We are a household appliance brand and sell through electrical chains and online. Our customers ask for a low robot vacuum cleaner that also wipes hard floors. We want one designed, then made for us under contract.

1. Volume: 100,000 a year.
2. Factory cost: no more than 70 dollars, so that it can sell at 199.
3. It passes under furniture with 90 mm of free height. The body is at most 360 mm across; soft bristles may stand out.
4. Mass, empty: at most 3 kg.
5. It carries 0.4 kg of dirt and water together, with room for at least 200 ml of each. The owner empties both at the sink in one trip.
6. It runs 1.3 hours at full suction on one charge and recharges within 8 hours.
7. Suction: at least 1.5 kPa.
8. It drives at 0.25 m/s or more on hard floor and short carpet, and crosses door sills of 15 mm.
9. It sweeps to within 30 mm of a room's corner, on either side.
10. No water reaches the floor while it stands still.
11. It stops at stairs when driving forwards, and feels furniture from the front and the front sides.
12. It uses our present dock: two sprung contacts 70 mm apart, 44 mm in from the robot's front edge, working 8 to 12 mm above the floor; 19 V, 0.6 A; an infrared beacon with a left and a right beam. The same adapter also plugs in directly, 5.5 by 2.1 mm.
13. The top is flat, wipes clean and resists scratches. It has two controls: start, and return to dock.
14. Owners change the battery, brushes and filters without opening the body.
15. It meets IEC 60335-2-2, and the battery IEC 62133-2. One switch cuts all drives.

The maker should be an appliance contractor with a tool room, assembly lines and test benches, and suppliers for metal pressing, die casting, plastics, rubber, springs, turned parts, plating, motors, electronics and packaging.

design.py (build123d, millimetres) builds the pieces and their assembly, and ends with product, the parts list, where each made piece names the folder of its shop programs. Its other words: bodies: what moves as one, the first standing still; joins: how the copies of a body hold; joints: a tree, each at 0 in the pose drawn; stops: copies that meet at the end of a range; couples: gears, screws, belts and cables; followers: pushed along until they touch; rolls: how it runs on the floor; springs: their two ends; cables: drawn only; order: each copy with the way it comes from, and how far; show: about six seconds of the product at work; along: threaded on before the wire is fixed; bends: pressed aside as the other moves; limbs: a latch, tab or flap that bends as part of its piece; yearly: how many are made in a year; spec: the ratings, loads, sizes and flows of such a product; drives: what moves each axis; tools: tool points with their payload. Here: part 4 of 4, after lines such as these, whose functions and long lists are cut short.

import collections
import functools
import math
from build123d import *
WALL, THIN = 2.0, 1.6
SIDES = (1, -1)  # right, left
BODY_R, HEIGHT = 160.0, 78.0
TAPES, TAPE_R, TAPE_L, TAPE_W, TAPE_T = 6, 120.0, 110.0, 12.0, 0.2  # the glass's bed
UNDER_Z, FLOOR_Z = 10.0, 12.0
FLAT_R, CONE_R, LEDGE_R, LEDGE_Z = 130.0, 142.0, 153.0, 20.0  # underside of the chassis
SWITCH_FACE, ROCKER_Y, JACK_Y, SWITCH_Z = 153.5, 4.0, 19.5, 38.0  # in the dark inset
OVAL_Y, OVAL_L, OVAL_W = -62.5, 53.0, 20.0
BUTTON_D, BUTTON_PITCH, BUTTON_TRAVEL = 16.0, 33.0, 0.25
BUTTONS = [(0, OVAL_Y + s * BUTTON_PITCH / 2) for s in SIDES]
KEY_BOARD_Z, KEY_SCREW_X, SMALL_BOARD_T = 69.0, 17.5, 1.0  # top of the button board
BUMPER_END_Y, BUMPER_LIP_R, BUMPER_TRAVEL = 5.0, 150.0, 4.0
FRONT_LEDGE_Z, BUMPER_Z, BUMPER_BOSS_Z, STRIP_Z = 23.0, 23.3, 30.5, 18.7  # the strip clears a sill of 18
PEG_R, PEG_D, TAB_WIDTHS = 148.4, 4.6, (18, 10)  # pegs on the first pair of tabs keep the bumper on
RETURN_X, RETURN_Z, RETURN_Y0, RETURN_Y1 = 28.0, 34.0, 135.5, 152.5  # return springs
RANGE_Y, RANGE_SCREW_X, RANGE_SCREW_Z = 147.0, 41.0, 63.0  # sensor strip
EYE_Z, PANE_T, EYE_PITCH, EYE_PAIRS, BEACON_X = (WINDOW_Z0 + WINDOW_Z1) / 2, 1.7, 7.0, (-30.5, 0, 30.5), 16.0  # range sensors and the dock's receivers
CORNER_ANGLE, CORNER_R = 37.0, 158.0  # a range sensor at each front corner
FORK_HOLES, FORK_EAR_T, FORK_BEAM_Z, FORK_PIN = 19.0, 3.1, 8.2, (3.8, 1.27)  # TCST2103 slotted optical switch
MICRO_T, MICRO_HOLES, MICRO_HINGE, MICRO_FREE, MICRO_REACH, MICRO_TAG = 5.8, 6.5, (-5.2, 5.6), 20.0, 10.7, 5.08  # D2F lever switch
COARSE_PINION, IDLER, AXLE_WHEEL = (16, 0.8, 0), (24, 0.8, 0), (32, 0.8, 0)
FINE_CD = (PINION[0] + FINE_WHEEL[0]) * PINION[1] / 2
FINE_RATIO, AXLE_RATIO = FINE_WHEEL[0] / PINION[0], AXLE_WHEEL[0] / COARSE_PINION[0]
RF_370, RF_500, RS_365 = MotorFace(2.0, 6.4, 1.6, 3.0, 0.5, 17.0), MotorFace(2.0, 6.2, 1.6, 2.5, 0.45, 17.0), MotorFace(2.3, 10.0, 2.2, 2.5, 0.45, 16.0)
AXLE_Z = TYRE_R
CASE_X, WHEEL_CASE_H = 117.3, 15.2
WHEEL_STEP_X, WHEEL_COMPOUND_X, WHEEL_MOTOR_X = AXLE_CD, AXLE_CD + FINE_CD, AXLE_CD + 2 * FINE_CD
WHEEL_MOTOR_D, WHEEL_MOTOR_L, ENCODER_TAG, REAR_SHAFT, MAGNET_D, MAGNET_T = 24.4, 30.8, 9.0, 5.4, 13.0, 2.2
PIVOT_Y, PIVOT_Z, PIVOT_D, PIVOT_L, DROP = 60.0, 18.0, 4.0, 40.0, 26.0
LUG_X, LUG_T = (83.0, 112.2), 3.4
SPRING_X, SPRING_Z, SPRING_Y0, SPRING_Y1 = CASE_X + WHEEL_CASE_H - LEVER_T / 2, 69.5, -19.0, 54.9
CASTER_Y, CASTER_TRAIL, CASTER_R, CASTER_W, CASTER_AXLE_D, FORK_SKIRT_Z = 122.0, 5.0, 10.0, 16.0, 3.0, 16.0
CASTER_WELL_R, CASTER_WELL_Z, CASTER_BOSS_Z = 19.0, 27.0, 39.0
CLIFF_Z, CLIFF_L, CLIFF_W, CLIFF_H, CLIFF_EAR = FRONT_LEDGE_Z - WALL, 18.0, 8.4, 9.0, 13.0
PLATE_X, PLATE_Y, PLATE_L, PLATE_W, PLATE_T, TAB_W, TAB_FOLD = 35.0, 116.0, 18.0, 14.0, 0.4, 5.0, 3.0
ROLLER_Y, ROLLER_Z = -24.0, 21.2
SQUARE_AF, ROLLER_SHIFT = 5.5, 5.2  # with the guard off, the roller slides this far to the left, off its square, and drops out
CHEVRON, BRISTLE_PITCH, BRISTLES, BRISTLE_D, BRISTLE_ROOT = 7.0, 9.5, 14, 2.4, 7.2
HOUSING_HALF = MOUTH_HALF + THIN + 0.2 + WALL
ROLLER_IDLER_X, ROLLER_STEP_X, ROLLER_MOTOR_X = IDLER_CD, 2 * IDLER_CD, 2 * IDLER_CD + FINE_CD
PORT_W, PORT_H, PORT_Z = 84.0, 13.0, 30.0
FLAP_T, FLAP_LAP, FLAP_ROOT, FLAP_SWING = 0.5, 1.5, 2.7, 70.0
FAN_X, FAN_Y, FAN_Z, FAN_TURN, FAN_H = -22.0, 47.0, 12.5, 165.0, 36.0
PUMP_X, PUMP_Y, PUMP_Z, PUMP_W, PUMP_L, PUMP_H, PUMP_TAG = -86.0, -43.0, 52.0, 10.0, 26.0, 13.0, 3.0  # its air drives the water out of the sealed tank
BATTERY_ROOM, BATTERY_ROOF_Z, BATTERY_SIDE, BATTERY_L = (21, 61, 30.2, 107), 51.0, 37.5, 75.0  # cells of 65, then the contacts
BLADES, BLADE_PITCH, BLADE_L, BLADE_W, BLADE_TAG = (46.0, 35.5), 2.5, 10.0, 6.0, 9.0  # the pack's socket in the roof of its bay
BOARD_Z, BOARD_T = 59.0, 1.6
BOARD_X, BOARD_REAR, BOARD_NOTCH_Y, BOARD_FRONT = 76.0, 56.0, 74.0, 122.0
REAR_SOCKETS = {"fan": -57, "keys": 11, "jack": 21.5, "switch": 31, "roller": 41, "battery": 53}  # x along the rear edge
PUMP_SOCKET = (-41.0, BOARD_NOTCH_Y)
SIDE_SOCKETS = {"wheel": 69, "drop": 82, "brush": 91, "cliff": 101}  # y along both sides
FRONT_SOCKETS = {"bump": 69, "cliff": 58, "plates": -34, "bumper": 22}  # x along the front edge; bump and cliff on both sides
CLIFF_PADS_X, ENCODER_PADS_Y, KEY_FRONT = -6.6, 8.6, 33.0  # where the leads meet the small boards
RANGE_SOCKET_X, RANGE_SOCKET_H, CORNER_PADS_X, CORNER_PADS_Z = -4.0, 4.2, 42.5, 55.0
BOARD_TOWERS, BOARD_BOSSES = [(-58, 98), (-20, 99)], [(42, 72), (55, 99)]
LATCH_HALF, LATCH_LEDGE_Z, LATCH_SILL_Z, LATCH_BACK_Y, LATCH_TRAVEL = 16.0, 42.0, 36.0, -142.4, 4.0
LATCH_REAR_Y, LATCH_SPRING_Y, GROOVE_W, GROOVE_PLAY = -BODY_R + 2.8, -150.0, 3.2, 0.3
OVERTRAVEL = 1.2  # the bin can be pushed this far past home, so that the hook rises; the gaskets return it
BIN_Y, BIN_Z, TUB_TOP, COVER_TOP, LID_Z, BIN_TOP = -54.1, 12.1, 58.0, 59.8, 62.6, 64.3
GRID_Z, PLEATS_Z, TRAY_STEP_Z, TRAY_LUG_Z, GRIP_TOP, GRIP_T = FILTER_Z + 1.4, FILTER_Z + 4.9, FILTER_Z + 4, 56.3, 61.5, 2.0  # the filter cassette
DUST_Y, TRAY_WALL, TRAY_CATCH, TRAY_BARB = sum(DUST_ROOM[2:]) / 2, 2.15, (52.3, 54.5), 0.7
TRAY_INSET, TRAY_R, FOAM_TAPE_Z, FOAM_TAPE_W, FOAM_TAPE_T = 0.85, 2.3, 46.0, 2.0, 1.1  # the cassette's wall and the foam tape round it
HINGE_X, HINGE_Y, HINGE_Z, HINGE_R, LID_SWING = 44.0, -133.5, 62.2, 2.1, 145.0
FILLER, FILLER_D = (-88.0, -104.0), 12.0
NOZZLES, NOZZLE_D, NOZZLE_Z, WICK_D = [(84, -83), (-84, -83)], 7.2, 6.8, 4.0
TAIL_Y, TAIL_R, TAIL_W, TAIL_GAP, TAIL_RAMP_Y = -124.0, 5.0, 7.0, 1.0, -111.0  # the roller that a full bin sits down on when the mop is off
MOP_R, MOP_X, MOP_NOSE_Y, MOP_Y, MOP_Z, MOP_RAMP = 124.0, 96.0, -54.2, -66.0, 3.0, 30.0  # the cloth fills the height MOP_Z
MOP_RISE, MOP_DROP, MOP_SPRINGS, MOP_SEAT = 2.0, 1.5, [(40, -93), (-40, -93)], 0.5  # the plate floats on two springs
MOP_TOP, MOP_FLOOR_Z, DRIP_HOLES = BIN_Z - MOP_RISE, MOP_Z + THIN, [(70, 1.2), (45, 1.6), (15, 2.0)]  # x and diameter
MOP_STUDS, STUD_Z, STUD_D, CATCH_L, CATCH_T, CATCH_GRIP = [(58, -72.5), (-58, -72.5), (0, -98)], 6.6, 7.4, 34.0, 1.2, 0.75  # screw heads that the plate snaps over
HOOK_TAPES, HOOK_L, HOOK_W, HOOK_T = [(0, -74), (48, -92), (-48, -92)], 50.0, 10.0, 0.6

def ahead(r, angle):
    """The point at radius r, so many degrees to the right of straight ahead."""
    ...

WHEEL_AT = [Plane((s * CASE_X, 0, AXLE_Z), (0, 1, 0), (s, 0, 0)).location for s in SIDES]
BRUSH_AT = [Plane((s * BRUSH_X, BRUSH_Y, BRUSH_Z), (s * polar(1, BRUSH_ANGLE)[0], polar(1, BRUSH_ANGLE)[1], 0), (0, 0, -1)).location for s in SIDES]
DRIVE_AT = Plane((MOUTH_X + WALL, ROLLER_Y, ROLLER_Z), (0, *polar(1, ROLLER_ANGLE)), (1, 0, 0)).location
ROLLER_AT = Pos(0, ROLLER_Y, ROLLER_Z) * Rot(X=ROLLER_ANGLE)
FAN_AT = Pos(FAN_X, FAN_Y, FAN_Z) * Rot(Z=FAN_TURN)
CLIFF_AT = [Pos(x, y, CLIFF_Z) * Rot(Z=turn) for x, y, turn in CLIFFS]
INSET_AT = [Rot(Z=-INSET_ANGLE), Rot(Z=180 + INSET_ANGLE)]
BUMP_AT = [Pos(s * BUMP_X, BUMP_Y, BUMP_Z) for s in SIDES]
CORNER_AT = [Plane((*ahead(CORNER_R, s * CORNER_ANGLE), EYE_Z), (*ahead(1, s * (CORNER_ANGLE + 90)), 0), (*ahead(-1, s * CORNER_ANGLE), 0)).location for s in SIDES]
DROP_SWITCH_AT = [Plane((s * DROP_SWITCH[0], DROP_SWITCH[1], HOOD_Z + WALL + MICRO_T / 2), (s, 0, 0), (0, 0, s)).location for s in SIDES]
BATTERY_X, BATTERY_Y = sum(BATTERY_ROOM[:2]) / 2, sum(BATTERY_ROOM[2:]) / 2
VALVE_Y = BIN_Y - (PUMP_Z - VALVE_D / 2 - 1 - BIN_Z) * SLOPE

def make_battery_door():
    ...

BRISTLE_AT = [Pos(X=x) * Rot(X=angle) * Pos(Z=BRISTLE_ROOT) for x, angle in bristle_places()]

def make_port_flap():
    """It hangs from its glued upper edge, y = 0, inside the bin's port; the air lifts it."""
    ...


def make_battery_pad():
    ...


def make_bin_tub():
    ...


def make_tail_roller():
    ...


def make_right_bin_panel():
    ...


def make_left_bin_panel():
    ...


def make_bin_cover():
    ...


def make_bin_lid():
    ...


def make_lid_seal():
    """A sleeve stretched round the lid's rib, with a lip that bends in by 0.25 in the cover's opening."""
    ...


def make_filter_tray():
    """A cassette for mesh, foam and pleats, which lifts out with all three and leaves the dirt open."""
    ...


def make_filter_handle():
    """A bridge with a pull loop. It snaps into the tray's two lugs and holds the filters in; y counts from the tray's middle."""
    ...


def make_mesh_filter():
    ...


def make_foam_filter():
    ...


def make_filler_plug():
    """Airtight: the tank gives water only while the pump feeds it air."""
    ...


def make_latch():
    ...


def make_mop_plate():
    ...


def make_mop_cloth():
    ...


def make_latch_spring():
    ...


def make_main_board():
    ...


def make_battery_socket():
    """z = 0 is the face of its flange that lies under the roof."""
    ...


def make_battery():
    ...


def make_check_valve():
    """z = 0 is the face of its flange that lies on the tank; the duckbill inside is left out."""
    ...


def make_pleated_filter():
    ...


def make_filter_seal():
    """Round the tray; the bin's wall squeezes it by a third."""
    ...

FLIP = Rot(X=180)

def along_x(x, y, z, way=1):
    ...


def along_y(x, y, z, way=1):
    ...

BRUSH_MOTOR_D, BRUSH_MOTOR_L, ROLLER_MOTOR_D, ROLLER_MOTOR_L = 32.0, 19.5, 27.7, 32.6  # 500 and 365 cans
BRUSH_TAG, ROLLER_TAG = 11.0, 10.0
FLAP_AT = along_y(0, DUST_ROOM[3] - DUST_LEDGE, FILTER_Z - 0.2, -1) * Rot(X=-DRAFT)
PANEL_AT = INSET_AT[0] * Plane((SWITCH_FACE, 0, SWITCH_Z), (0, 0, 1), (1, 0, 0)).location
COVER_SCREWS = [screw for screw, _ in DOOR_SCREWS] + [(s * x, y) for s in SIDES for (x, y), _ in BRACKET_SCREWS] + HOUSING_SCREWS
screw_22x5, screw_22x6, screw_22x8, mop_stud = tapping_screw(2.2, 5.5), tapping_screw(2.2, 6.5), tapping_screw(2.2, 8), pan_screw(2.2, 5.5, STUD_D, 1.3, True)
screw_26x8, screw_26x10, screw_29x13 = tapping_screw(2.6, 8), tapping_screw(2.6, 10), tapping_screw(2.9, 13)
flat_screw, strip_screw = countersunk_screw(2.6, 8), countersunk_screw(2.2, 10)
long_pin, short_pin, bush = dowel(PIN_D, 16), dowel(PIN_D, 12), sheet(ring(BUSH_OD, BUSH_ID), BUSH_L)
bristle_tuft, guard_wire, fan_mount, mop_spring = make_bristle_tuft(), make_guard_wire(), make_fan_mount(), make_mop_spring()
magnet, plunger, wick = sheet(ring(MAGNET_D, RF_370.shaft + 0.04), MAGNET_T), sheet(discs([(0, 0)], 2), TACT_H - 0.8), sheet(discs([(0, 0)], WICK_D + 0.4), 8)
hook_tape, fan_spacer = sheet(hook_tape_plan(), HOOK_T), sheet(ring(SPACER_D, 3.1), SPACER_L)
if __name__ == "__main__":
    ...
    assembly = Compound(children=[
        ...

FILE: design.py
        Pos(BATTERY_X, BATTERY_Y, FLOOR_Z) * make_battery(),  # Battery-1
        Pos(*BLADES, BATTERY_ROOF_Z) * make_battery_socket(),  # Battery socket-1
        Pos(BATTERY_X, BATTERY_Y, FLOOR_Z + BATTERY_SIDE) * make_battery_pad(),  # Battery pad-1
        Pos() * make_battery_door(),  # Battery door-1
        *[Pos(x, y, UNDER_Z) * FLIP * flat_screw for x, y in COVER_SCREWS],  # Underside screw
        Pos(Z=BOARD_Z) * make_main_board(),  # Main board-1
        *[Pos(x, y, BOARD_Z + BOARD_T) * screw_26x8 for x, y in BOARD_TOWERS + BOARD_BOSSES],  # Board screw

        Pos() * make_bin_tub(),  # Bin tub-1
        Pos() * make_right_bin_panel(),  # Right bin panel-1
        Pos() * make_left_bin_panel(),  # Left bin panel-1
        Pos() * make_bin_cover(),  # Bin cover-1
        Pos() * make_bin_lid(),  # Bin lid-1
        Pos() * make_lid_seal(),  # Lid seal-1
        *[along_x(s * (HINGE_X - 6.6), HINGE_Y, HINGE_Z, s) * short_pin for s in SIDES],  # Hinge pin
        Pos() * make_filter_tray(),  # Filter tray-1
        Pos(Z=GRID_Z) * make_mesh_filter(),  # Mesh filter-1
        Pos(Z=GRID_Z + 0.5) * make_foam_filter(),  # Foam filter-1
        Pos(Z=PLEATS_Z) * make_pleated_filter(),  # Pleated filter-1
        Pos(Y=DUST_Y) * make_filter_handle(),  # Filter handle-1
        Pos(Z=FOAM_TAPE_Z) * make_filter_seal(),  # Filter seal-1
        FLAP_AT * make_port_flap(),  # Port flap-1
        along_y(PUMP_X, VALVE_Y, PUMP_Z) * make_check_valve(),  # Check valve-1
        Pos(*FILLER, COVER_TOP) * Rot(Z=90) * make_filler_plug(),  # Filler plug-1
        Pos() * make_latch(),  # Latch-1
        Pos(0, LATCH_SPRING_Y, LEDGE_Z) * make_latch_spring(),  # Latch spring-1
        along_x(0, TAIL_Y, TAIL_GAP + TAIL_R) * make_tail_roller(),  # Tail roller-1
        along_x(-6, TAIL_Y, TAIL_GAP + TAIL_R) * short_pin,  # Tail pin-1
        *[Pos(x, y, NOZZLE_Z) * wick for x, y in NOZZLES],  # Wick
        *[Pos(x, y, STUD_Z) * FLIP * mop_stud for x, y in MOP_STUDS],  # Mop stud
        *[Pos(x, y, MOP_FLOOR_Z) * mop_spring for x, y in MOP_SPRINGS],  # Mop spring
        *[Pos(x, y, MOP_Z - HOOK_T / 2) * hook_tape for x, y in HOOK_TAPES],  # Hook tape
        Pos() * make_mop_plate(),  # Mop plate-1
        Pos() * make_mop_cloth(),  # Mop cloth-1
    ])


# ================================================================ Leads, all
def point(place, *at):
    return [round(v, 3) for v in (place * Pos(*at)).position]


def direction(place, *way):
    return [round(b - a, 4) for a, b in zip(place.position, (place * Pos(*way)).position)]


def lead(d, colour, corners, end_on=None, side=1, on="frame"):
    """A lead bent round its corners to over three diameters; before an end on another body, the last bend hangs free. side = -1 mirrors it."""
    corners = [Vector(side * x, y, z) for x, y, z in corners]
    ways = [(b - a).normalized() for a, b in zip(corners, corners[1:])]
    stations = [(corners[0], ways[0])]
    for corner, before, after in zip(corners[1:], ways, ways[1:]):
        reach = 3.5 * d * math.tan(math.radians(before.get_angle(after)) / 2)
        stations += [(corner - before * reach, before), (corner + after * reach, after)]
    stations = stations[:-2] if end_on else stations
    through = [[on, [round(v, 2) for v in at], [round(v, 3) for v in way]] for at, way in [*stations, (corners[-1], ways[-1])]]
    through[-1][0] = end_on or on
    return {"d": d, "finish": f"{colour} plastic", "through": through}


def flank_wire(colour, x, lane, tail):
    """From the board's rear edge over the roller housing, then between wheel hood and bin to the switch panel. lane counts from the outside of the bundle."""
    return lead(1.4, colour, [(x, CONTACT_Y, PLUG_Z), (x, -24 + 1.6 * lane, PLUG_Z + 0.5), (76 + 1.6 * lane, -24 + 1.6 * lane, PLUG_Z), (86 + 1.6 * lane, -47.4 + 1.6 * lane, PLUG_Z - 1), *tail])


POWER_PLUG_Z, PLUG_Z, SMALL_PLUG_Z = (BOARD_Z + BOARD_T + height for height in (4, 2.8, 2.1))
VH_PITCH, XH_PITCH, CONTACT_Y = 3.96, 2.5, BOARD_REAR + 3  # JST VH, 10 A, for pack and power switch; JST XH, 3 A, for the roller motor
ZH_PITCH = 1.5  # JST ZH, 1 A, for the air pump alone, so that its plug fits no other socket
JACK_PITCH = 3.0  # Molex Micro-Fit 3.0, 5 A, for the charging jack alone, so that its 19 V reach no other socket
ENCODER_LEAD_X = CASE_X - WHEEL_MOTOR_L - SMALL_BOARD_T - 1.5
CLIFF_PADS = [point(place, CLIFF_PADS_X, 0, CLIFF_H + SMALL_BOARD_T) for place in CLIFF_AT]
ROLLER_TAGS = [point(DRIVE_AT, ROLLER_MOTOR_X + s * ROLLER_TAG, 0, -ROLLER_MOTOR_L - 2.4) for s in SIDES]
BRUSH_TAGS = [point(BRUSH_AT[0], s * BRUSH_TAG, 0, -BRUSH_MOTOR_L - 2.4) for s in SIDES]
ROCKER_TAGS = [point(PANEL_AT, s * 3.5, -ROCKER_Y, -17.1) for s in SIDES]
JACK_TAGS = [point(PANEL_AT, s * 2, -JACK_Y, -13) for s in SIDES]
DROP_TAGS = [point(DROP_SWITCH_AT[0], x, -4.1, 0.3) for x in (-MICRO_TAG, 0)]
BUMP_PINS = point(BUMP_AT[0], -FORK_PIN[0], FORK_PIN[1] + 0.3, -2.7)
CORNER_PADS = point(CORNER_AT[0], CLIFF_PADS_X, 0, CLIFF_H + SMALL_BOARD_T)
LOOP_Y, LOOP_Z, LOOP_X = 132.0, 42.5, (50, -28)  # the bumper's lead hangs in a loop, long enough to be plugged in with the bumper 100 mm off
FAN_TAG = point(FAN_AT * Rot(Z=100), 27, -6, 1.8)

# Rails: 14.4 V from the pack through a 5 A fuse and the power switch, which cuts every drive (1.9 A on a hard floor, 3.1 A with every motor at its
#        rated load, 7.6 A with all at their limit); 19 V 0.6 A from the jack or the plates to a MAX1873 charger (16.8 V, 0.5 A); 5 V 0.4 A from a TPS5430,
#        which the pack or the adapter feeds; 3.3 V 0.2 A from an AMS1117.
# Wheel motors: a DRV8870 bridge each, limited to 1.1 A, braking by shorting the motor; their encoders' two phases share the six-core lead.
# Side brush motors (0.5 A at stall) and roller motor (3 A at stall): an AO3400A each, over a shunt that shows a jam, the brushes' behind a 0.2 A PTC; two wires each.
#        Red is on the motor's plus tag and on pin 1, the supply: anticlockwise, seen from the shaft. The right brush alone has red on pin 2, and turns the other way.
# Air pump, 5 V 0.1 A: an AO3400A, which pulses it only while the robot drives; two wires.
# Fan: its own driver, 1.4 A; supply, PWM and speed pulse in a four-core lead.
# Drop switches: two wires each to an input. Bump sensors: four cores each to an input. Cliff sensors: three cores each to an analogue input.
# Bumper board: ten cores, with a plug at each end; three cores on to each corner sensor. Keys: five cores.
# A lead of several cores is drawn as one cable, without its plug housing and the bead of hot melt that relieves a soldered end
CABLES = [
    *(lead(d, colour, [(REAR_SOCKETS["battery"] + k * VH_PITCH, CONTACT_Y, POWER_PLUG_Z), (REAR_SOCKETS["battery"] + k * VH_PITCH, 53, POWER_PLUG_Z),
                       (BLADES[0] + k * BLADE_PITCH, BLADES[1], POWER_PLUG_Z + 3.5), (BLADES[0] + k * BLADE_PITCH, BLADES[1], BATTERY_ROOF_Z + BLADE_TAG)])
      for d, colour, k in ((1.8, "black", -1), (1.1, "yellow", 0), (1.8, "red", 1))),
    flank_wire("red", REAR_SOCKETS["jack"] - JACK_PITCH / 2, 0, [(127, -47.4, PLUG_Z - 1), (129.5, -35, PLUG_Z - 7), (129.5, -35, JACK_TAGS[0][2]), JACK_TAGS[0]]),
    flank_wire("black", REAR_SOCKETS["jack"] + JACK_PITCH / 2, 1, [(124.5, -45.8, PLUG_Z - 1), (126.5, -33.7, PLUG_Z - 7), (126.5, -33.7, JACK_TAGS[1][2]), JACK_TAGS[1]]),
    flank_wire("red", REAR_SOCKETS["switch"] - VH_PITCH / 2, 2, [(119, -44.2, PLUG_Z - 1), (120, -47.8, ROCKER_TAGS[0][2]), ROCKER_TAGS[0]]),
    flank_wire("red", REAR_SOCKETS["switch"] + VH_PITCH / 2, 3, [(115, -42.6, PLUG_Z - 1), (116, -46, ROCKER_TAGS[1][2]), ROCKER_TAGS[1]]),
    lead(1.4, "black", [(REAR_SOCKETS["roller"] + XH_PITCH / 2, CONTACT_Y, PLUG_Z), (REAR_SOCKETS["roller"] + XH_PITCH / 2, 47, PLUG_Z), (36.5, 39, PLUG_Z - 1), (36.5, *ROLLER_TAGS[0][1:]), ROLLER_TAGS[0]]),
    lead(1.4, "red", [(REAR_SOCKETS["roller"] - XH_PITCH / 2, CONTACT_Y, PLUG_Z), (REAR_SOCKETS["roller"] - XH_PITCH / 2, 49, PLUG_Z), (35, 38, 58), (35, *ROLLER_TAGS[1][1:]), ROLLER_TAGS[1]]),
    lead(2.8, "black", [(REAR_SOCKETS["fan"], BOARD_REAR, PLUG_Z), (REAR_SOCKETS["fan"], 30, PLUG_Z), (-55, 10, 52), (-55, 10, FAN_TAG[2]), (-42, 19, FAN_TAG[2]), FAN_TAG]),
    lead(2.4, "white", [(REAR_SOCKETS["keys"], BOARD_REAR, SMALL_PLUG_Z + 0.3), (REAR_SOCKETS["keys"], 38, SMALL_PLUG_Z + 0.3), (-24, 14, 66), (0, -10, KEY_BOARD_Z - 3.1), (0, OVAL_Y + KEY_FRONT, KEY_BOARD_Z - 3.1)]),
    lead(2.8, "grey", [(FRONT_SOCKETS["bumper"], BOARD_FRONT, SMALL_PLUG_Z), (FRONT_SOCKETS["bumper"], LOOP_Y, SMALL_PLUG_Z), (LOOP_X[0], LOOP_Y, SMALL_PLUG_Z), *((x, LOOP_Y, LOOP_Z) for x in LOOP_X),
                       (LOOP_X[1], LOOP_Y, RANGE_SCREW_Z), (RANGE_SOCKET_X, LOOP_Y, RANGE_SCREW_Z), (RANGE_SOCKET_X, RANGE_Y - SMALL_BOARD_T - RANGE_SOCKET_H, RANGE_SCREW_Z)], "bumper"),
    *(lead(1, colour, [*((PUMP_SOCKET[0] + s * ZH_PITCH / 2, y, z) for y, z in ((PUMP_SOCKET[1], SMALL_PLUG_Z), (60, SMALL_PLUG_Z), (42, 67))), (PUMP_X + s * PUMP_TAG, 10, 67),
                       (PUMP_X + s * PUMP_TAG, -6, PUMP_Z), (PUMP_X + s * PUMP_TAG, PUMP_Y + PUMP_L + 2.4, PUMP_Z)]) for colour, s in zip(("black", "red"), SIDES)),
    lead(1.2, "red", [(FRONT_SOCKETS["plates"] + 1, BOARD_FRONT, PLUG_Z), (FRONT_SOCKETS["plates"] + 1, 128, PLUG_Z), (FRONT_SOCKETS["plates"] + 1, 128, 46), (PLATE_X - 7.5, 128, 46), (PLATE_X - 7.5, 128, 28),
                      (PLATE_X - 7.5, PLATE_Y, 20), (PLATE_X - 7.5, PLATE_Y, FLOOR_Z + PLATE_T)]),
    lead(1.2, "black", [(FRONT_SOCKETS["plates"] - 1, BOARD_FRONT, PLUG_Z), (FRONT_SOCKETS["plates"] - 1, 128, PLUG_Z), (FRONT_SOCKETS["plates"] - 1, 128, 28), (-PLATE_X + 7.5, PLATE_Y, 20),
                        (-PLATE_X + 7.5, PLATE_Y, FLOOR_Z + PLATE_T)]),
]
for s, hand in zip(SIDES, ("right", "left")):
    wheel_y, drop_y, brush_y, cliff_y = SIDE_SOCKETS.values()
    CABLES += [
        lead(2.8, "grey", [(BOARD_X, wheel_y, PLUG_Z), (87, wheel_y, PLUG_Z), (ENCODER_LEAD_X, 39.5, PLUG_Z + 3.5), (ENCODER_LEAD_X, 39.5, 50), (ENCODER_LEAD_X, WHEEL_MOTOR_X, AXLE_Z + ENCODER_PADS_Y)], f"{hand} arm", s),
        lead(1.1, "red", [(BOARD_X, brush_y + 1, PLUG_Z), (*BRUSH_TAGS[0][:2], PLUG_Z), BRUSH_TAGS[0]], side=s),
        lead(1.1, "black", [(BOARD_X, brush_y - 1, PLUG_Z), (96, brush_y - 1, PLUG_Z), (*BRUSH_TAGS[1][:2], PLUG_Z), BRUSH_TAGS[1]], side=s),
        *(lead(1, "blue", [(BOARD_X, drop_y + dy, SMALL_PLUG_Z), (90 + dy, drop_y + dy, SMALL_PLUG_Z), (104 + dy, 69 + dy, SMALL_PLUG_Z), (122 + dy, 52 + dy, SMALL_PLUG_Z),
                           (122 + dy, 24.5, SMALL_PLUG_Z), (*tag[:2], SMALL_PLUG_Z), tag], side=s)
          for dy, tag in zip((-0.6, 0.6), DROP_TAGS)),
        lead(2, "green", [(FRONT_SOCKETS["bump"], BOARD_FRONT, SMALL_PLUG_Z), (FRONT_SOCKETS["bump"], 129.2, SMALL_PLUG_Z), (BUMP_PINS[0], 129.2, BUMP_PINS[2]), BUMP_PINS], side=s),
        lead(2, "white", [CORNER_PADS, (*ahead(146.5, CORNER_ANGLE - 5.5), EYE_Z), (*ahead(154, CORNER_ANGLE - 9.5), EYE_Z), (54, 142.5, CORNER_PADS_Z), (CORNER_PADS_X, RANGE_Y - SMALL_BOARD_T - 1, CORNER_PADS_Z)], side=s, on="bumper"),
        lead(2, "white", [(BOARD_X, cliff_y, SMALL_PLUG_Z), (112, cliff_y, SMALL_PLUG_Z), (140.5, 59, SMALL_PLUG_Z), (*CLIFF_PADS[2][:2], SMALL_PLUG_Z), CLIFF_PADS[2]], side=s),
        lead(2, "white", [(FRONT_SOCKETS["cliff"], BOARD_FRONT, SMALL_PLUG_Z), (FRONT_SOCKETS["cliff"], 130, SMALL_PLUG_Z), (FRONT_SOCKETS["cliff"], 130, 48), (*CLIFF_PADS[0][:2], 41), CLIFF_PADS[0]], side=s),
    ]

# ================================================================ Product
UP, DOWN, FRONT, REAR, RIGHT, LEFT = [0, 0, 1], [0, 0, -1], [0, 1, 0], [0, -1, 0], [1, 0, 0], [-1, 0, 0]
HANDS = ("right", "left")
WHITE, BLACK, SMOKE = "#ecebe4 plastic", "black plastic", "#2e3236 plastic"


def made(names, material, finish, **more):
    return {name: {"folder": name.lower().replace(" ", "_"), "material": material, "finish": finish, **more} for name in names.split(", ")}


def bought(names, what, **more):
    return {name: {"bought": what, **more} for name in names.split(", ")}


def copies(name, first, last):
    return [f"{name}-{k}" for k in range(first, last + 1)]


def put(names, way=None, travel=30, **more):
    return {"put": names if isinstance(names, list) else names.split(", "), **({"from": way, "travel": travel} if way else {}), **more}


def hinge(name, on, at, axis, **more):
    return {"name": name, "type": "hinge", "on": on, "moves": name, "at": at, "axis": axis, **more}


def slide(name, on, at, axis, travel, start=0, **more):
    return {"name": name, "type": "slide", "on": on, "moves": name, "at": at, "axis": axis, "range": [start, travel], **more}


def mesh(follows, drive, ratio, follower, driver):
    return {"follows": follows, "drive": drive, "ratio": -ratio, "between": [follower, driver]}


def forming_thread(d, length):
    return [{"male": True, "d": d, "pitch": -round(0.45 * d, 2), "from": [0, 0, -d / 2], "to": [0, 0, -length]}]


def motor_threads(face):
    return [{"male": False, "d": face.screw, "pitch": face.pitch, "from": [0, s * face.centres / 2, 0], "to": [0, s * face.centres / 2, -4.5]} for s in SIDES]


WHEEL_MOTOR = "RF-370 brushed DC motor 12 V 0.35 A 5000 rpm 2.5 mN m, stall 1.1 A 11 mN m, knurled shaft, rear shaft"
BRUSH_MOTOR = "RF-500 brushed DC motor 12 V 0.12 A 5000 rpm 1.2 mN m, stall 0.5 A 7 mN m, knurled shaft"
ROLLER_MOTOR = "RS-365 brushed DC motor 14.4 V 0.8 A 7000 rpm 11 mN m, stall 3 A 45 mN m, knurled shaft"
BLOWER = "brushless fan motor with centrifugal blower, 14.4 V 20 W 16000 rpm 2 kPa, with driver, PWM input and speed pulse"
MICROSWITCH, TACT = "D2F lever microswitch 30 V 0.1 A", "TS-1187A tactile switch 5 x 5 x 1.5, 12 V 50 mA"

PIECES = {
    **made("Chassis, Top shell, Bumper, Bumper strip, Vent grille, Battery door, Bin tub, Right bin panel, Left bin panel", "ABS", WHITE),
    **made("Latch", "acetal (POM)", WHITE),
    **made("Right wheel bracket, Left wheel bracket", "PA6-GF30", WHITE),
    **made("Switch panel", "ABS", "#171d1c plastic"),
    **made("Button bezel, Button", "ABS", "chrome"),
    **made("Light guide", "PC", "clear"),
    **made("Bumper window, Cliff lens", "PC", "#14100f plastic"),  # passes infrared
    **made("Bin cover, Bin lid", "ABS", SMOKE),
    **made("Roller housing, Drive cap, Idle cap, Duct, Duct cover, Wheel, Cliff holder, Corner holder, Sensor shroud", "ABS", BLACK),
    **made("Roller guard, Roller core, Filter tray, Filter handle, Mop plate", "ABS", "grey plastic"),
    **made("Right wheel case, Left wheel case, Wheel case cover, Brush case, Brush base, Roller case, Roller case cover", "PA6-GF30", BLACK),
    **made("Compound gear, Axle gear, Idler gear, Roller bush", "acetal (POM)", "white plastic"),
    **made("Step gear, Brush gear, Roller gear", "PA6", "#e6dfc4 plastic"),
    **made("Caster fork, Tail roller", "acetal (POM)", BLACK),
    **made("Caster roller, Brush hub", "PA6", "grey plastic"),
    **made("Tyre", "TPE", "#4a4c4e rubber"),
    **made("Roller blades", "TPE", "#3f79b5 rubber"),
    **made("Lid seal, Filler plug, Pump coupling", "silicone", "grey rubber"),
    **made("Guard lip, Fan mount, Port gasket, Outlet gasket, Port flap", "rubber EPDM", "black rubber"),
    **made("Fan gasket, Battery pad, Foam filter", "foam", "black foam"),
    **made("Felt ring", "felt", "grey felt"),
    **made("Mop cloth", "felt", "#8fb4d6 felt"),  # needled microfibre
    **made("Mesh filter", "fabric", "white fabric"),
    **made("Pinion, Roller pinion", "brass C360", "brass"),
    **made("Pivot shaft, Caster stem", "cold-heading steel C10C", "zinc steel"),
    **made("Charging plate", "brass C260", "nickel", set=True),
    **made("Guard wire", "stainless steel 304", "stainless steel"),
    **made("Wheel spring, Bumper spring, Latch spring, Mop spring", "stainless steel 304", "stainless steel"),
    **made("Main board, Button board, Bumper board, Cliff board, Encoder board", "FR4", "green"),
    **bought("Top glass", "toughened glass 285 x 3, slotted, printed white behind", material="glass", finish="#eef0e6 paint", grams=470),
    **bought("Glass tape", "double-sided foam tape 12 x 0.2, 110 long", material="foam", finish="white foam", grams=0.1),
    **bought("Rim bead", "neutral-cure silicone sealant, run in on the line", material="silicone", finish="white rubber", grams=2.6),
    **bought("Button bead", "neutral-cure silicone sealant, run in on the line", material="silicone", finish="white rubber", grams=0.4),
    **bought("Wheel motor", WHEEL_MOTOR, finish="zinc steel", grams=50, threads=motor_threads(RF_370)),
    **bought("Wheel motor shaft", WHEEL_MOTOR, finish="steel", grams=1),
    **bought("Brush motor", BRUSH_MOTOR, finish="zinc steel", grams=44, threads=motor_threads(RF_500)),
    **bought("Brush motor shaft", BRUSH_MOTOR, finish="steel", grams=0.7),
    **bought("Roller motor", ROLLER_MOTOR, finish="zinc steel", grams=59, threads=motor_threads(RS_365)),
    **bought("Roller motor shaft", ROLLER_MOTOR, finish="steel", grams=1),
    **bought("Blower", BLOWER, finish=BLACK, grams=85),
    **bought("Impeller", BLOWER, finish="grey plastic", grams=25),
    **bought("Battery", "Li-ion battery pack 4S1P 18650, 14.4 V 3400 mAh, with protection board, NTC thermistor and slot contacts", finish="#2b62b8 plastic", grams=200),
    **bought("Battery socket", "3-way blade battery connector, 2.5 pitch, 7 A, snap-in, with solder tags", material="PA6", finish=BLACK, grams=1),
    **bought("Microswitch", MICROSWITCH, finish=BLACK, grams=0.5),
    **bought("Switch lever", MICROSWITCH, finish="stainless steel", grams=0.1),
    **bought("Bump sensor", "TCST2103 slotted optical switch, gap 3.1", material="PC", finish=BLACK, grams=1),
    **bought("Air pump", "micro diaphragm air pump with DC motor, 5 V 0.1 A, 0.1 l/min, 30 kPa", material="ABS", finish="grey plastic", grams=7),
    **bought("Check valve", "miniature duckbill check valve 6 x 3, opens at 3 kPa", material="ABS", finish="white plastic", grams=0.3),
    **bought("Tact switch", TACT, finish="stainless steel", grams=0.1),
    **bought("Tact plunger", TACT, finish="brass", grams=0.01),
    **bought("Power switch", "KCD1 rocker switch 6 A, snap-in for a cut-out of 19.2 x 12.9", material="PA6", finish=BLACK, grams=4),
    **bought("Charging jack", "JACK 5.5x2.1"),
    **bought("Jack nut", "ISO4035 M8x1"),
    **bought("Fan spacer", "brass spacer 4 x 3.1 x 4", material="brass C360", finish="brass", grams=0.2),
    **bought("Encoder magnet", "bonded ferrite ring magnet 13 x 2 x 2.2, 8 poles", finish="dark grey plastic", grams=1),
    **bought("Bush", "sintered bronze bush 8 x 11 x 8, oil filled", material="sintered bronze", finish="bronze", grams=2.4),
    **bought("Brush tuft", "nylon bristle bundle, 0.2 filament, 75 long", material="PA6", finish="#55585b plastic", grams=0.4, flexible=True),
    **bought("Bristle tuft", "nylon bristle tuft, 0.15 filament, 15 long", material="PA6", finish=BLACK, grams=0.05, flexible=True),
    **bought("Pleated filter", "pleated HEPA filter 139 x 67 x 7 in a card frame", material="card", finish="white paper", grams=9),
    **bought("Filter seal", "self-adhesive foam tape 2 x 1.1", material="foam", finish="black foam", grams=0.5),
    **bought("Hook tape", "self-adhesive micro hook tape 10 x 50", material="PA6", finish="white plastic", grams=0.2),
    **bought("Wick", "polyester fibre wick 4.4 x 8", material="felt", finish="white felt", grams=0.05),
    **bought("Long pin", "ISO2338 2x16"),
    **bought("Short pin", "ISO2338 2x12"),
    **bought("Hinge pin, Tail pin", "grooved pin ISO 8741, 2 x 12, knurled over half its length", material="stainless steel 304", finish="stainless steel", grams=0.3),
    **bought("Caster axle", "grooved pin ISO 8745, 3 x 22, knurled at one end", material="stainless steel 304", finish="stainless steel", grams=1.2),
    **bought("Roller journal", "grooved pin ISO 8741, 4 x 18, knurled at one end", material="stainless steel 304", finish="stainless steel", grams=1.8),
    **bought("Caster clip", "DIN6799 3.2"),
    **bought("Motor screw", "ISO7045 M2.5x5"),  # with a locking patch on the thread
    **bought("Wheel motor screw", "ISO7045 M3x5"),  # likewise
    **bought("Button board screw, Corner screw", "TAPPING 2.2x5.5"),
    **bought("Bumper board screw", "TAPPING 2.2x6.5"),
    **bought("Case screw, Cliff screw, Brush screw", "TAPPING 2.2x8"),
    **bought("Board screw, Duct screw, Switch screw", "TAPPING 2.6x8"),
    **bought("Shell screw, Wheel screw, Brush case screw", "TAPPING 2.6x10"),
    **bought("Fan screw", "TAPPING 2.9x13"),
    **bought("Underside screw", "countersunk thread-forming screw 2.6 x 8", material="steel", finish="zinc steel", grams=0.3, threads=forming_thread(2.6, 8)),
    **bought("Strip screw", "countersunk thread-forming screw 2.2 x 10", material="steel", finish="zinc steel", grams=0.3, threads=forming_thread(2.2, 10)),
    **bought("Mop stud", "washer-head thread-forming screw 2.2 x 5.5, stainless", material="stainless steel 304", finish="stainless steel", grams=0.4, threads=forming_thread(2.2, 5.5)),
}

BODIES = {"frame": ["Chassis-1"]}
JOINS, JOINTS, COUPLES, STOPS, FOLLOWERS, SPRINGS, DRIVES, UNITS = [], [], [], [], [], [], [], []

for n, hand, s, place in zip((1, 2), HANDS, SIDES, WHEEL_AT):
    case, bracket, out, inward = f"{hand.title()} wheel case-1", f"{hand.title()} wheel bracket-1", [s, 0, 0], [-s, 0, 0]
    arm, wheel, step, compound, rotor, lever = (f"{hand} {name}" for name in ("arm", "wheel", "step gear", "compound gear", "wheel rotor", "drop switch"))
    pins, motor_screws, case_screws = copies("Long pin", 2 * n - 1, 2 * n), copies("Wheel motor screw", 2 * n - 1, 2 * n), copies("Case screw", 3 * n - 2, 3 * n)
    BODIES |= {
        arm: [case, f"Wheel case cover-{n}", f"Wheel motor-{n}", f"Encoder board-{n}", f"Bush-{n}", f"Pivot shaft-{n}", *pins, *motor_screws, *case_screws],
        wheel: [f"Wheel-{n}", f"Tyre-{n}", f"Axle gear-{n}", f"Wheel screw-{n}"],
        step: [f"Step gear-{n}"], compound: [f"Compound gear-{n}"], rotor: [f"Wheel motor shaft-{n}", f"Pinion-{n}", f"Encoder magnet-{n}"], lever: [f"Switch lever-{n}"]}
    JOINS += [[f"Pinion-{n}", f"Wheel motor shaft-{n}", "press"], [f"Encoder magnet-{n}", f"Wheel motor shaft-{n}", "glue"], [f"Encoder board-{n}", f"Wheel motor-{n}", "solder"],
              [f"Bush-{n}", case, "press"], [f"Pivot shaft-{n}", case, "press"], [f"Tyre-{n}", f"Wheel-{n}", "overmould"]]
    JOINTS += [hinge(arm, "frame", [s * LUG_X[1], PIVOT_Y, PIVOT_Z], RIGHT, range=[0, DROP], lifted=True),
               *(hinge(name, arm, point(place, x, 0, 0), LEFT) for name, x in ((wheel, 0), (step, WHEEL_STEP_X), (compound, WHEEL_COMPOUND_X), (rotor, WHEEL_MOTOR_X))),
               hinge(lever, "frame", point(DROP_SWITCH_AT[n - 1], *MICRO_HINGE), direction(DROP_SWITCH_AT[n - 1], 0, 0, 1), range=[-MICRO_FREE, 0])]
    COUPLES += [mesh(step, wheel, AXLE_RATIO, f"Step gear-{n}", f"Axle gear-{n}"), mesh(compound, step, FINE_RATIO, f"Compound gear-{n}", f"Step gear-{n}"),
                mesh(rotor, compound, FINE_RATIO, f"Pinion-{n}", f"Compound gear-{n}")]
    STOPS += [{"joint": arm, "at": 0, "between": [case, "Chassis-1"]}, {"joint": arm, "at": DROP, "between": [case, "Chassis-1"]}]
    FOLLOWERS += [{"joint": lever, "between": [f"Switch lever-{n}", case], "toward": 1}]
    SPRINGS += [{"copy": f"Wheel spring-{n}", "from": ["frame", [s * SPRING_X, SPRING_Y0, SPRING_Z]], "to": [arm, [s * SPRING_X, SPRING_Y1, SPRING_Z]]}]
    DRIVES += [{"joint": wheel, "by": [f"Wheel motor-{n}", f"Wheel motor shaft-{n}"], "rated": 0.11, "peak": 0.45, "speed": 480}]
    UNITS += [{"group": f"{hand} tyred wheel", "steps": [put(f"Wheel-{n}"), put(f"Tyre-{n}", out)]},
              {"group": f"{hand} wheel module", "steps": [
                  put(case), put(f"Bush-{n}", out), put(f"Wheel motor-{n}, Wheel motor shaft-{n}", inward), put(motor_screws, out), put(f"Pinion-{n}", out),
                  put(f"Encoder board-{n}", inward), put(f"Encoder magnet-{n}", inward), put(pins, out), put(f"Compound gear-{n}", out), put(f"Step gear-{n}", out), put(f"Axle gear-{n}", out, 40),
                  put(f"Wheel case cover-{n}", out), put(case_screws, out), put(f"@{hand} tyred wheel", inward, 50), put(f"Wheel screw-{n}", inward), put(bracket, inward, 50), put(f"Pivot shaft-{n}", inward, 50)]}]

for n, hand, s, place in zip((1, 2), HANDS, SIDES, BRUSH_AT):
    brush, compound, rotor = (f"{hand} {name}" for name in ("brush", "brush compound gear", "brush rotor"))
    tufts, spin = copies("Brush tuft", 3 * n - 2, 3 * n), [0, 0, s]
    BODIES |= {brush: [f"Brush hub-{n}", f"Brush gear-{n}", f"Brush screw-{n}", *tufts], compound: [f"Compound gear-{n + 2}"],
               rotor: [f"Brush motor shaft-{n}", f"Pinion-{n + 2}"]}
    JOINS += [[f"Pinion-{n + 2}", f"Brush motor shaft-{n}", "press"], [f"Bush-{n + 2}", f"Brush base-{n}", "press"],
              *([f"Brush hub-{n}", tuft, "overmould"] for tuft in tufts)]
    JOINTS += [hinge(name, "frame", point(place, x, 0, 0), spin) for name, x in ((brush, 0), (compound, FINE_CD), (rotor, 0))]
    COUPLES += [mesh(compound, brush, FINE_RATIO, f"Compound gear-{n + 2}", f"Brush gear-{n}"), mesh(rotor, compound, FINE_RATIO, f"Pinion-{n + 2}", f"Compound gear-{n + 2}")]
    SPRINGS += [{"copy": f"Bumper spring-{n}", "from": ["frame", [s * RETURN_X, RETURN_Y0, RETURN_Z]], "to": ["bumper", [s * RETURN_X, RETURN_Y1, RETURN_Z]]}]
    DRIVES += [{"joint": brush, "by": [f"Brush motor-{n}", f"Brush motor shaft-{n}"], "rated": 0.03, "peak": 0.15, "speed": 960}]
    UNITS += [{"group": f"{hand} brush drive", "steps": [put(f"Brush case-{n}"), put(f"Brush motor-{n}, Brush motor shaft-{n}", UP), put(copies("Motor screw", 2 * n - 1, 2 * n), DOWN),
                                                        put(f"Pinion-{n + 2}", DOWN), put(f"Short pin-{n}", DOWN), put(f"Compound gear-{n + 2}", DOWN), put(f"Brush gear-{n}", DOWN),
                                                        put(f"Brush base-{n}", DOWN), put(f"Bush-{n + 2}", DOWN)]},
              {"group": f"{hand} side brush", "steps": [put(tufts), put(f"Brush hub-{n}", DOWN)]}]

BRISTLE_TUFTS, HOOK_STRIPS, STUDS = copies("Bristle tuft", 1, 2 * BRISTLES), copies("Hook tape", 1, len(HOOK_TAPES)), copies("Mop stud", 1, len(MOP_STUDS))
BODIES |= {
    "roller": ["Roller core-1", "Roller blades-1", "Drive cap-1", "Idle cap-1", "Roller journal-1", "Roller gear-1", *BRISTLE_TUFTS],
    "roller idler": ["Idler gear-1"], "roller step gear": ["Step gear-3"], "roller rotor": ["Roller motor shaft-1", "Roller pinion-1"], "fan": ["Impeller-1"],
    "caster": ["Caster fork-1", "Caster stem-1", "Caster clip-1", "Caster axle-1"], "caster roller": ["Caster roller-1"],
    "bumper": ["Bumper-1", "Bumper window-1", "Bumper strip-1", "Bumper board-1", *copies("Bumper board screw", 1, 2), *copies("Strip screw", 1, 6),
               "Sensor shroud-1", *copies("Corner holder", 1, 2), *copies("Cliff board", 5, 6), *copies("Corner screw", 1, 2)],
    "start button": ["Button-1", "Tact plunger-1"], "dock button": ["Button-2", "Tact plunger-2"],
    "bin": ["Bin tub-1", "Right bin panel-1", "Left bin panel-1", "Bin cover-1", "Hinge pin-1", "Hinge pin-2", "Filter tray-1", "Mesh filter-1", "Foam filter-1", "Pleated filter-1", "Filter seal-1",
            "Filter handle-1", "Port flap-1", "Filler plug-1", "Check valve-1", "Latch spring-1", "Wick-1", "Wick-2", "Tail pin-1", *STUDS],
    "latch": ["Latch-1"], "lid": ["Bin lid-1", "Lid seal-1"], "tail roller": ["Tail roller-1"],
    "mop": ["Mop plate-1", *HOOK_STRIPS, *copies("Mop spring", 1, 2)], "cloth": ["Mop cloth-1"],
}
JOINS += [
    *([tape, other, "glue"] for tape in copies("Glass tape", 1, TAPES) for other in ("Top shell-1", "Top glass-1")),
    *([bead, "Top glass-1", "glue"] for bead in ("Rim bead-1", "Button bead-1")),  # they only lie against the ABS
    ["Power switch-1", "Switch panel-1", "snap"], ["Battery socket-1", "Chassis-1", "snap"], ["Bumper window-1", "Bumper-1", "glue"],
    *([name, "Bumper window-1", "glue"] for name in ("Sensor shroud-1", *copies("Corner holder", 1, 2))), *([f"Cliff lens-{n}", f"Cliff holder-{(n + 1) // 2}", "glue"] for n in range(1, 9)),
    *([f"Tact switch-{n}", "Button board-1", "solder"] for n in (1, 2)),
    *([f"Charging plate-{n}", "Chassis-1", "stake"] for n in (1, 2)),  # two tabs are folded over inside
    ["Roller pinion-1", "Roller motor shaft-1", "press"], ["Bush-5", "Roller case-1", "press"], ["Roller blades-1", "Roller core-1", "overmould"],
    ["Drive cap-1", "Roller core-1", "glue"], ["Idle cap-1", "Roller core-1", "glue"], ["Idle cap-1", "Roller journal-1", "overmould"],
    *([name, "Roller core-1", "press"] for name in BRISTLE_TUFTS),  # each tuft is folded round a wire anchor that is driven into its hole
    ["Roller guard-1", "Chassis-1", "snap"], ["Guard lip-1", "Roller guard-1", "glue"], *([f"Guard wire-{n}", "Roller guard-1", "glue"] for n in (1, 2)),
    ["Duct cover-1", "Duct-1", "weld"], ["Fan gasket-1", "Duct-1", "glue"], ["Outlet gasket-1", "Duct-1", "glue"], ["Port gasket-1", "Roller housing-1", "glue"], ["Battery pad-1", "Battery-1", "glue"],
    ["Caster stem-1", "Caster fork-1", "press"], ["Caster axle-1", "Caster fork-1", "press"], ["Caster clip-1", "Caster stem-1", "snap"],
    ["Bin cover-1", "Bin tub-1", "weld"], ["Right bin panel-1", "Bin tub-1", "glue"], ["Left bin panel-1", "Bin tub-1", "glue"], ["Lid seal-1", "Bin lid-1", "press"], ["Filler plug-1", "Bin cover-1", "press"],
    *([f"Hinge pin-{n}", "Bin cover-1", "press"] for n in (1, 2)), *([f"Wick-{n}", "Bin tub-1", "press"] for n in (1, 2)),
    ["Filter handle-1", "Filter tray-1", "snap"], ["Filter seal-1", "Filter tray-1", "glue"], ["Filter seal-1", "Bin tub-1", "press"], ["Port flap-1", "Bin tub-1", "glue"],
    ["Check valve-1", "Bin tub-1", "glue"], ["Pump coupling-1", "Air pump-1", "press"], ["Pump coupling-1", "Chassis-1", "press"], ["Tail pin-1", "Bin tub-1", "press"],
    *([name, "Mop plate-1", "glue"] for name in HOOK_STRIPS),
]
JOINTS += [
    *(hinge(name, "frame", point(DRIVE_AT, x, 0, 0), LEFT) for name, x in (("roller", 0), ("roller idler", ROLLER_IDLER_X), ("roller step gear", ROLLER_STEP_X), ("roller rotor", ROLLER_MOTOR_X))),
    hinge("fan", "frame", [FAN_X, FAN_Y, FAN_Z], UP), hinge("caster", "frame", [0, CASTER_Y, CASTER_WELL_Z], UP), hinge("caster roller", "caster", [0, CASTER_Y - CASTER_TRAIL, CASTER_R], LEFT),
    slide("bumper", "frame", [0, PEG_R, FRONT_LEDGE_Z], REAR, BUMPER_TRAVEL),  # struck from one side, it swings about the other side's peg instead
    *(slide(name, "frame", [*at, HEIGHT], DOWN, BUTTON_TRAVEL, holds_by=[f"Tact plunger-{n}", f"Tact switch-{n}"]) for n, name, at in zip((1, 2), ("start button", "dock button"), BUTTONS)),
    slide("bin", "frame", [0, BIN_Y, BIN_Z], REAR, 115, -OVERTRAVEL, comes_out=True, after={"latch": LATCH_TRAVEL}),
    slide("latch", "bin", [0, LATCH_SPRING_Y, LATCH_LEDGE_Z], DOWN, LATCH_TRAVEL),
    slide("mop", "bin", [0, NOZZLES[0][1], MOP_TOP], UP, MOP_RISE, -MOP_DROP, lifted=True),  # the floor holds it up against its springs
    slide("cloth", "mop", [0, NOZZLES[0][1], MOP_Z], DOWN, 10, loose=True),  # it clings to the hook tape, and peels off for washing
    hinge("tail roller", "bin", [0, TAIL_Y, TAIL_GAP + TAIL_R], LEFT),
    hinge("lid", "bin", [0, HINGE_Y, HINGE_Z], RIGHT, range=[0, LID_SWING], after={"latch": LATCH_TRAVEL, "bin": 115}, holds_by=["Lid seal-1", "Bin cover-1"]),
]
COUPLES += [mesh("roller idler", "roller", COARSE_PINION[0] / IDLER[0], "Idler gear-1", "Roller gear-1"), mesh("roller step gear", "roller idler", IDLER[0] / COARSE_PINION[0], "Step gear-3", "Idler gear-1"),
            mesh("roller rotor", "roller step gear", FINE_RATIO, "Roller pinion-1", "Step gear-3")]
STOPS += [{"joint": "bumper", "at": 0, "between": ["Bumper strip-1", "Chassis-1"]}, {"joint": "bumper", "at": BUMPER_TRAVEL, "between": ["Bumper-1", "Chassis-1"]},
          {"joint": "bin", "at": -OVERTRAVEL, "between": ["Bin tub-1", "Chassis-1"]},
          {"joint": "mop", "at": -MOP_DROP, "between": ["Mop plate-1", "Mop stud-1"]}, {"joint": "mop", "at": MOP_RISE, "between": ["Mop plate-1", "Bin tub-1"]},
          {"joint": "latch", "at": 0, "between": ["Latch-1", "Bin cover-1"]}, {"joint": "latch", "at": LATCH_TRAVEL, "between": ["Latch-1", "Bin tub-1"]}]
SPRINGS += [{"copy": "Latch spring-1", "from": ["bin", [0, LATCH_SPRING_Y, LEDGE_Z]], "to": ["latch", [0, LATCH_SPRING_Y, LATCH_LEDGE_Z - THIN]]},
            *({"copy": f"Mop spring-{n}", "from": ["mop", [*at, MOP_FLOOR_Z]], "to": ["bin", [*at, BIN_Z + MOP_SEAT]]} for n, at in enumerate(MOP_SPRINGS, 1))]
LIMBS = [{"name": "flap", "of": "Port flap-1", "box": [[-PORT_W, -2 * PORT_H, -1], [PORT_W, -FLAP_ROOT, 2]], "at": point(FLAP_AT, 0, -FLAP_ROOT, FLAP_T), "axis": LEFT, "range": [0, FLAP_SWING]}]
BENDS = [[name, other] for name, others in (("Port gasket-1", ["Bin tub-1"]), ("Outlet gasket-1", ["Bin tub-1", "Bin cover-1"])) for other in others]
DRIVES += [{"joint": "roller", "by": ["Roller motor-1", "Roller motor shaft-1"], "rated": 0.05, "peak": 0.2, "speed": 7500},
           {"joint": "fan", "by": ["Blower-1", "Impeller-1"], "rated": 0.009, "peak": 0.012, "speed": 96000}]

PANEL_OUT = direction(PANEL_AT, 0, 0, 1)
UNITS += [
    {"group": "caster unit", "steps": [put("Caster fork-1"), put("Caster stem-1", DOWN, 40), put("Caster roller-1", DOWN), put("Caster axle-1", RIGHT)]},
    {"group": "idle end", "steps": [put("Roller journal-1"), put("Idle cap-1", RIGHT)]},
    {"group": "brush roller", "steps": [put("Roller core-1"), put("Roller blades-1", RIGHT, 150),
                                        *(put(name, direction(ROLLER_AT * place, 0, 0, 1), 15) for name, place in zip(BRISTLE_TUFTS, BRISTLE_AT)),
                                        put("Drive cap-1", RIGHT), put("@idle end", LEFT), put("Roller bush-1", LEFT)]},
    {"group": "roller drive", "steps": [put("Roller case-1"), put("Bush-5", RIGHT), put("Roller motor-1, Roller motor shaft-1", LEFT), put(copies("Motor screw", 5, 6), RIGHT), put("Roller pinion-1", RIGHT),
                                        put(copies("Short pin", 3, 4), RIGHT), put("Step gear-3", RIGHT), put("Idler gear-1", RIGHT), put("Roller gear-1", RIGHT), put("Roller case cover-1", RIGHT),
                                        put(copies("Case screw", 7, 8), RIGHT)]},
    {"group": "roller unit", "steps": [put("Roller housing-1"), put("@roller drive", RIGHT, 50), put(copies("Case screw", 9, 10), LEFT, 15)]},
    {"group": "guard", "steps": [put("Roller guard-1"), put(copies("Guard wire", 1, 2), DOWN), put("Guard lip-1", DOWN)]},
    {"group": "air duct", "steps": [put("Duct-1"), put("Duct cover-1", UP), put("Fan gasket-1", DOWN)]},
    {"group": "power panel", "steps": [put("Switch panel-1"), put("Power switch-1, Charging jack-1", PANEL_OUT), put("Jack nut-1", [-v for v in PANEL_OUT])]},
    {"group": "keys", "steps": [put("Button board-1"), put("Tact switch-1, Tact plunger-1", UP), put("Tact switch-2, Tact plunger-2", UP)]},
    {"group": "top", "steps": [put("Top shell-1"), put(copies("Glass tape", 1, TAPES), UP), put("Top glass-1", UP), put("Button bezel-1", DOWN), put("Light guide-1", DOWN), put(copies("Button", 1, 2), DOWN), put("@keys", DOWN),
                               put(copies("Button board screw", 1, 2), DOWN), put("Rim bead-1, Button bead-1", UP)]},
    *({"group": f"cliff sensor {n}", "steps": [put(f"Cliff holder-{n}"), put(copies("Cliff lens", 2 * n - 1, 2 * n), DOWN)]} for n in range(1, 5)),
    *({"group": f"{hand} corner sensor", "steps": [put(f"Corner holder-{n}"), put(f"Cliff board-{n + 4}", direction(place, 0, 0, 1)), put(f"Corner screw-{n}", direction(place, 0, 0, 1))]}
      for n, hand, place in zip((1, 2), HANDS, CORNER_AT)),
    {"group": "front", "steps": [put("Bumper-1"), put("Bumper window-1", REAR), put("Sensor shroud-1", REAR), *(put(f"@{hand} corner sensor", REAR) for hand in HANDS),
                                 put("Bumper board-1", REAR), put(copies("Bumper board screw", 1, 2), REAR), put(copies("Bumper spring", 1, 2), REAR)]},
    {"group": "pump unit", "steps": [put("Air pump-1"), put("Pump coupling-1", REAR)]},
    {"group": "lid unit", "steps": [put("Bin lid-1"), put("Lid seal-1", DOWN)]},
    {"group": "filter cassette", "steps": [put("Filter tray-1"), put("Filter seal-1", UP), put("Mesh filter-1", UP), put("Foam filter-1", UP), put("Pleated filter-1", UP), put("Filter handle-1", UP)]},
    {"group": "mop unit", "steps": [put("Mop plate-1"), put(HOOK_STRIPS, DOWN), put(copies("Mop spring", 1, 2), UP)]},
    {"group": "bin unit", "steps": [put("Bin tub-1"), put("Right bin panel-1, Left bin panel-1", REAR), put("Latch spring-1", UP, 50), put("Latch-1", UP, 50), put("Bin cover-1", UP),
                                    put("Filler plug-1", UP), put("Check valve-1", FRONT), put("Port flap-1", path=[[0, -10, 0], [0, 0, 50]]), put("@filter cassette", UP), put("@lid unit", UP),
                                    put("Hinge pin-1", RIGHT, 15), put("Hinge pin-2", LEFT, 15), put("Tail roller-1", DOWN), put("Tail pin-1", RIGHT, 15), put(copies("Wick", 1, 2), DOWN),
                                    put("@mop unit", DOWN), put(STUDS, DOWN), put("Mop cloth-1", DOWN)]},
]
ORDER = [
    *UNITS, put("Chassis-1"), put(copies("Charging plate", 1, 2), DOWN), put("Battery socket-1", DOWN, 60),
    *(put(f"@cliff sensor {n}", UP, 60) for n in range(1, 5)), put(copies("Cliff board", 1, 4), UP, 60), put(copies("Cliff screw", 1, 4), UP, 60), put("@caster unit", DOWN, 50), put("Caster clip-1", LEFT, 8),
    *(put(f"@{hand} wheel module", DOWN, 80) for hand in HANDS), put(copies("Underside screw", 4, 9), DOWN),
    *(put(f"Microswitch-{n}, Switch lever-{n}", UP, 50) for n in (1, 2)), put(copies("Bump sensor", 1, 2), UP, 50), put(copies("Switch screw", 1, 2), UP), put(copies("Wheel spring", 1, 2), UP),
    put("@roller unit", UP, 80), put(copies("Underside screw", 10, 12), DOWN), *(put(f"@{hand} brush drive", UP, 70) for hand in HANDS), put(copies("Brush case screw", 1, 4), UP, 60),
    put(copies("Fan mount", 1, 2), UP, 50), put("Blower-1, Impeller-1", UP, 70), put(copies("Fan spacer", 1, 2), UP), put(copies("Fan screw", 1, 2), UP, 60), put("@air duct", UP), put(copies("Duct screw", 1, 2), UP),
    put("Port gasket-1, Outlet gasket-1", REAR, 120), put("@pump unit", path=[[0, 5, 0], [0, 0, 50]]), put("Main board-1", UP), put(copies("Board screw", 1, 4), UP),
    put("@power panel", UP, 60), put("Vent grille-1", UP, 60),
    put("@bin unit", REAR, 120),
    put("@top", UP, 60), put(copies("Shell screw", 1, 7), DOWN, 70),
    put("@front", FRONT, 170), put("Bumper strip-1", DOWN), put(copies("Strip screw", 1, 6), DOWN),
    {"group": "pack", "steps": [put("Battery-1"), put("Battery pad-1", UP)]}, put("@pack", DOWN, 50), put("Battery door-1", DOWN), put(copies("Underside screw", 1, 3), DOWN),
    put("@brush roller", path=[[-ROLLER_SHIFT, 0, 0], [0, 0, -50]]),
    put("@guard", DOWN), put(copies("Felt ring", 1, 2), DOWN), *(put(f"@{hand} side brush", DOWN) for hand in HANDS), put(copies("Brush screw", 1, 2), DOWN),
]


def sweeping(turns):
    return {"right brush": 360 * turns, "left brush": 360 * turns, "roller": 1080 * turns, "fan": 2160 * turns}


product = {
    "name": "Robot vacuum and mop",
    "yearly": 100000,
    "pieces": PIECES, "bodies": BODIES, "joins": JOINS, "joints": JOINTS, "stops": STOPS, "couples": COUPLES, "followers": FOLLOWERS, "springs": SPRINGS, "drives": DRIVES,
    "limbs": LIMBS, "bends": BENDS,
    "rolls": {"along": FRONT, "wheels": [["right wheel", "Tyre-1"], ["left wheel", "Tyre-2"], ["caster roller", "Caster roller-1"]]},
    "tools": [{"on": "Bin tub-1", "at": [0, -92, 30], "payload_kg": 0.4}],
    "cables": CABLES,
    "order": ORDER,
    "show": [
        {"move": {"start button": BUTTON_TRAVEL}, "seconds": 0.3},
        {"move": {"start button": 0}, "light": True, "seconds": 0.2},
        {"move": {"roll": 350, **sweeping(3)}, "seconds": 2, "steady": True},
        {"move": {"bumper": BUMPER_TRAVEL}, "seconds": 0.2},
        {"move": {"roll": 0, "bumper": 0, **sweeping(5)}, "seconds": 1.5, "steady": True},
        {"move": {"latch": LATCH_TRAVEL}, "seconds": 0.3},
        {"move": {"bin": 115}, "seconds": 0.9},
        {"move": {"lid": 90}, "seconds": 0.7},
    ],
    "spec": {"size": [2 * BODY_R, None, HEIGHT], "grams": 2600, "volts": 14.4, "watts": 28, "run_hours": 1.7,
             "flows": [{"of": "air", "in": [0, ROLLER_Y - HOUSING_HALF + WALL, PORT_Z], "out": point(INSET_AT[1], BODY_R - WALL, 0, SWITCH_Z), "open": {"flap": FLAP_SWING}, "bore": 3}]},
}
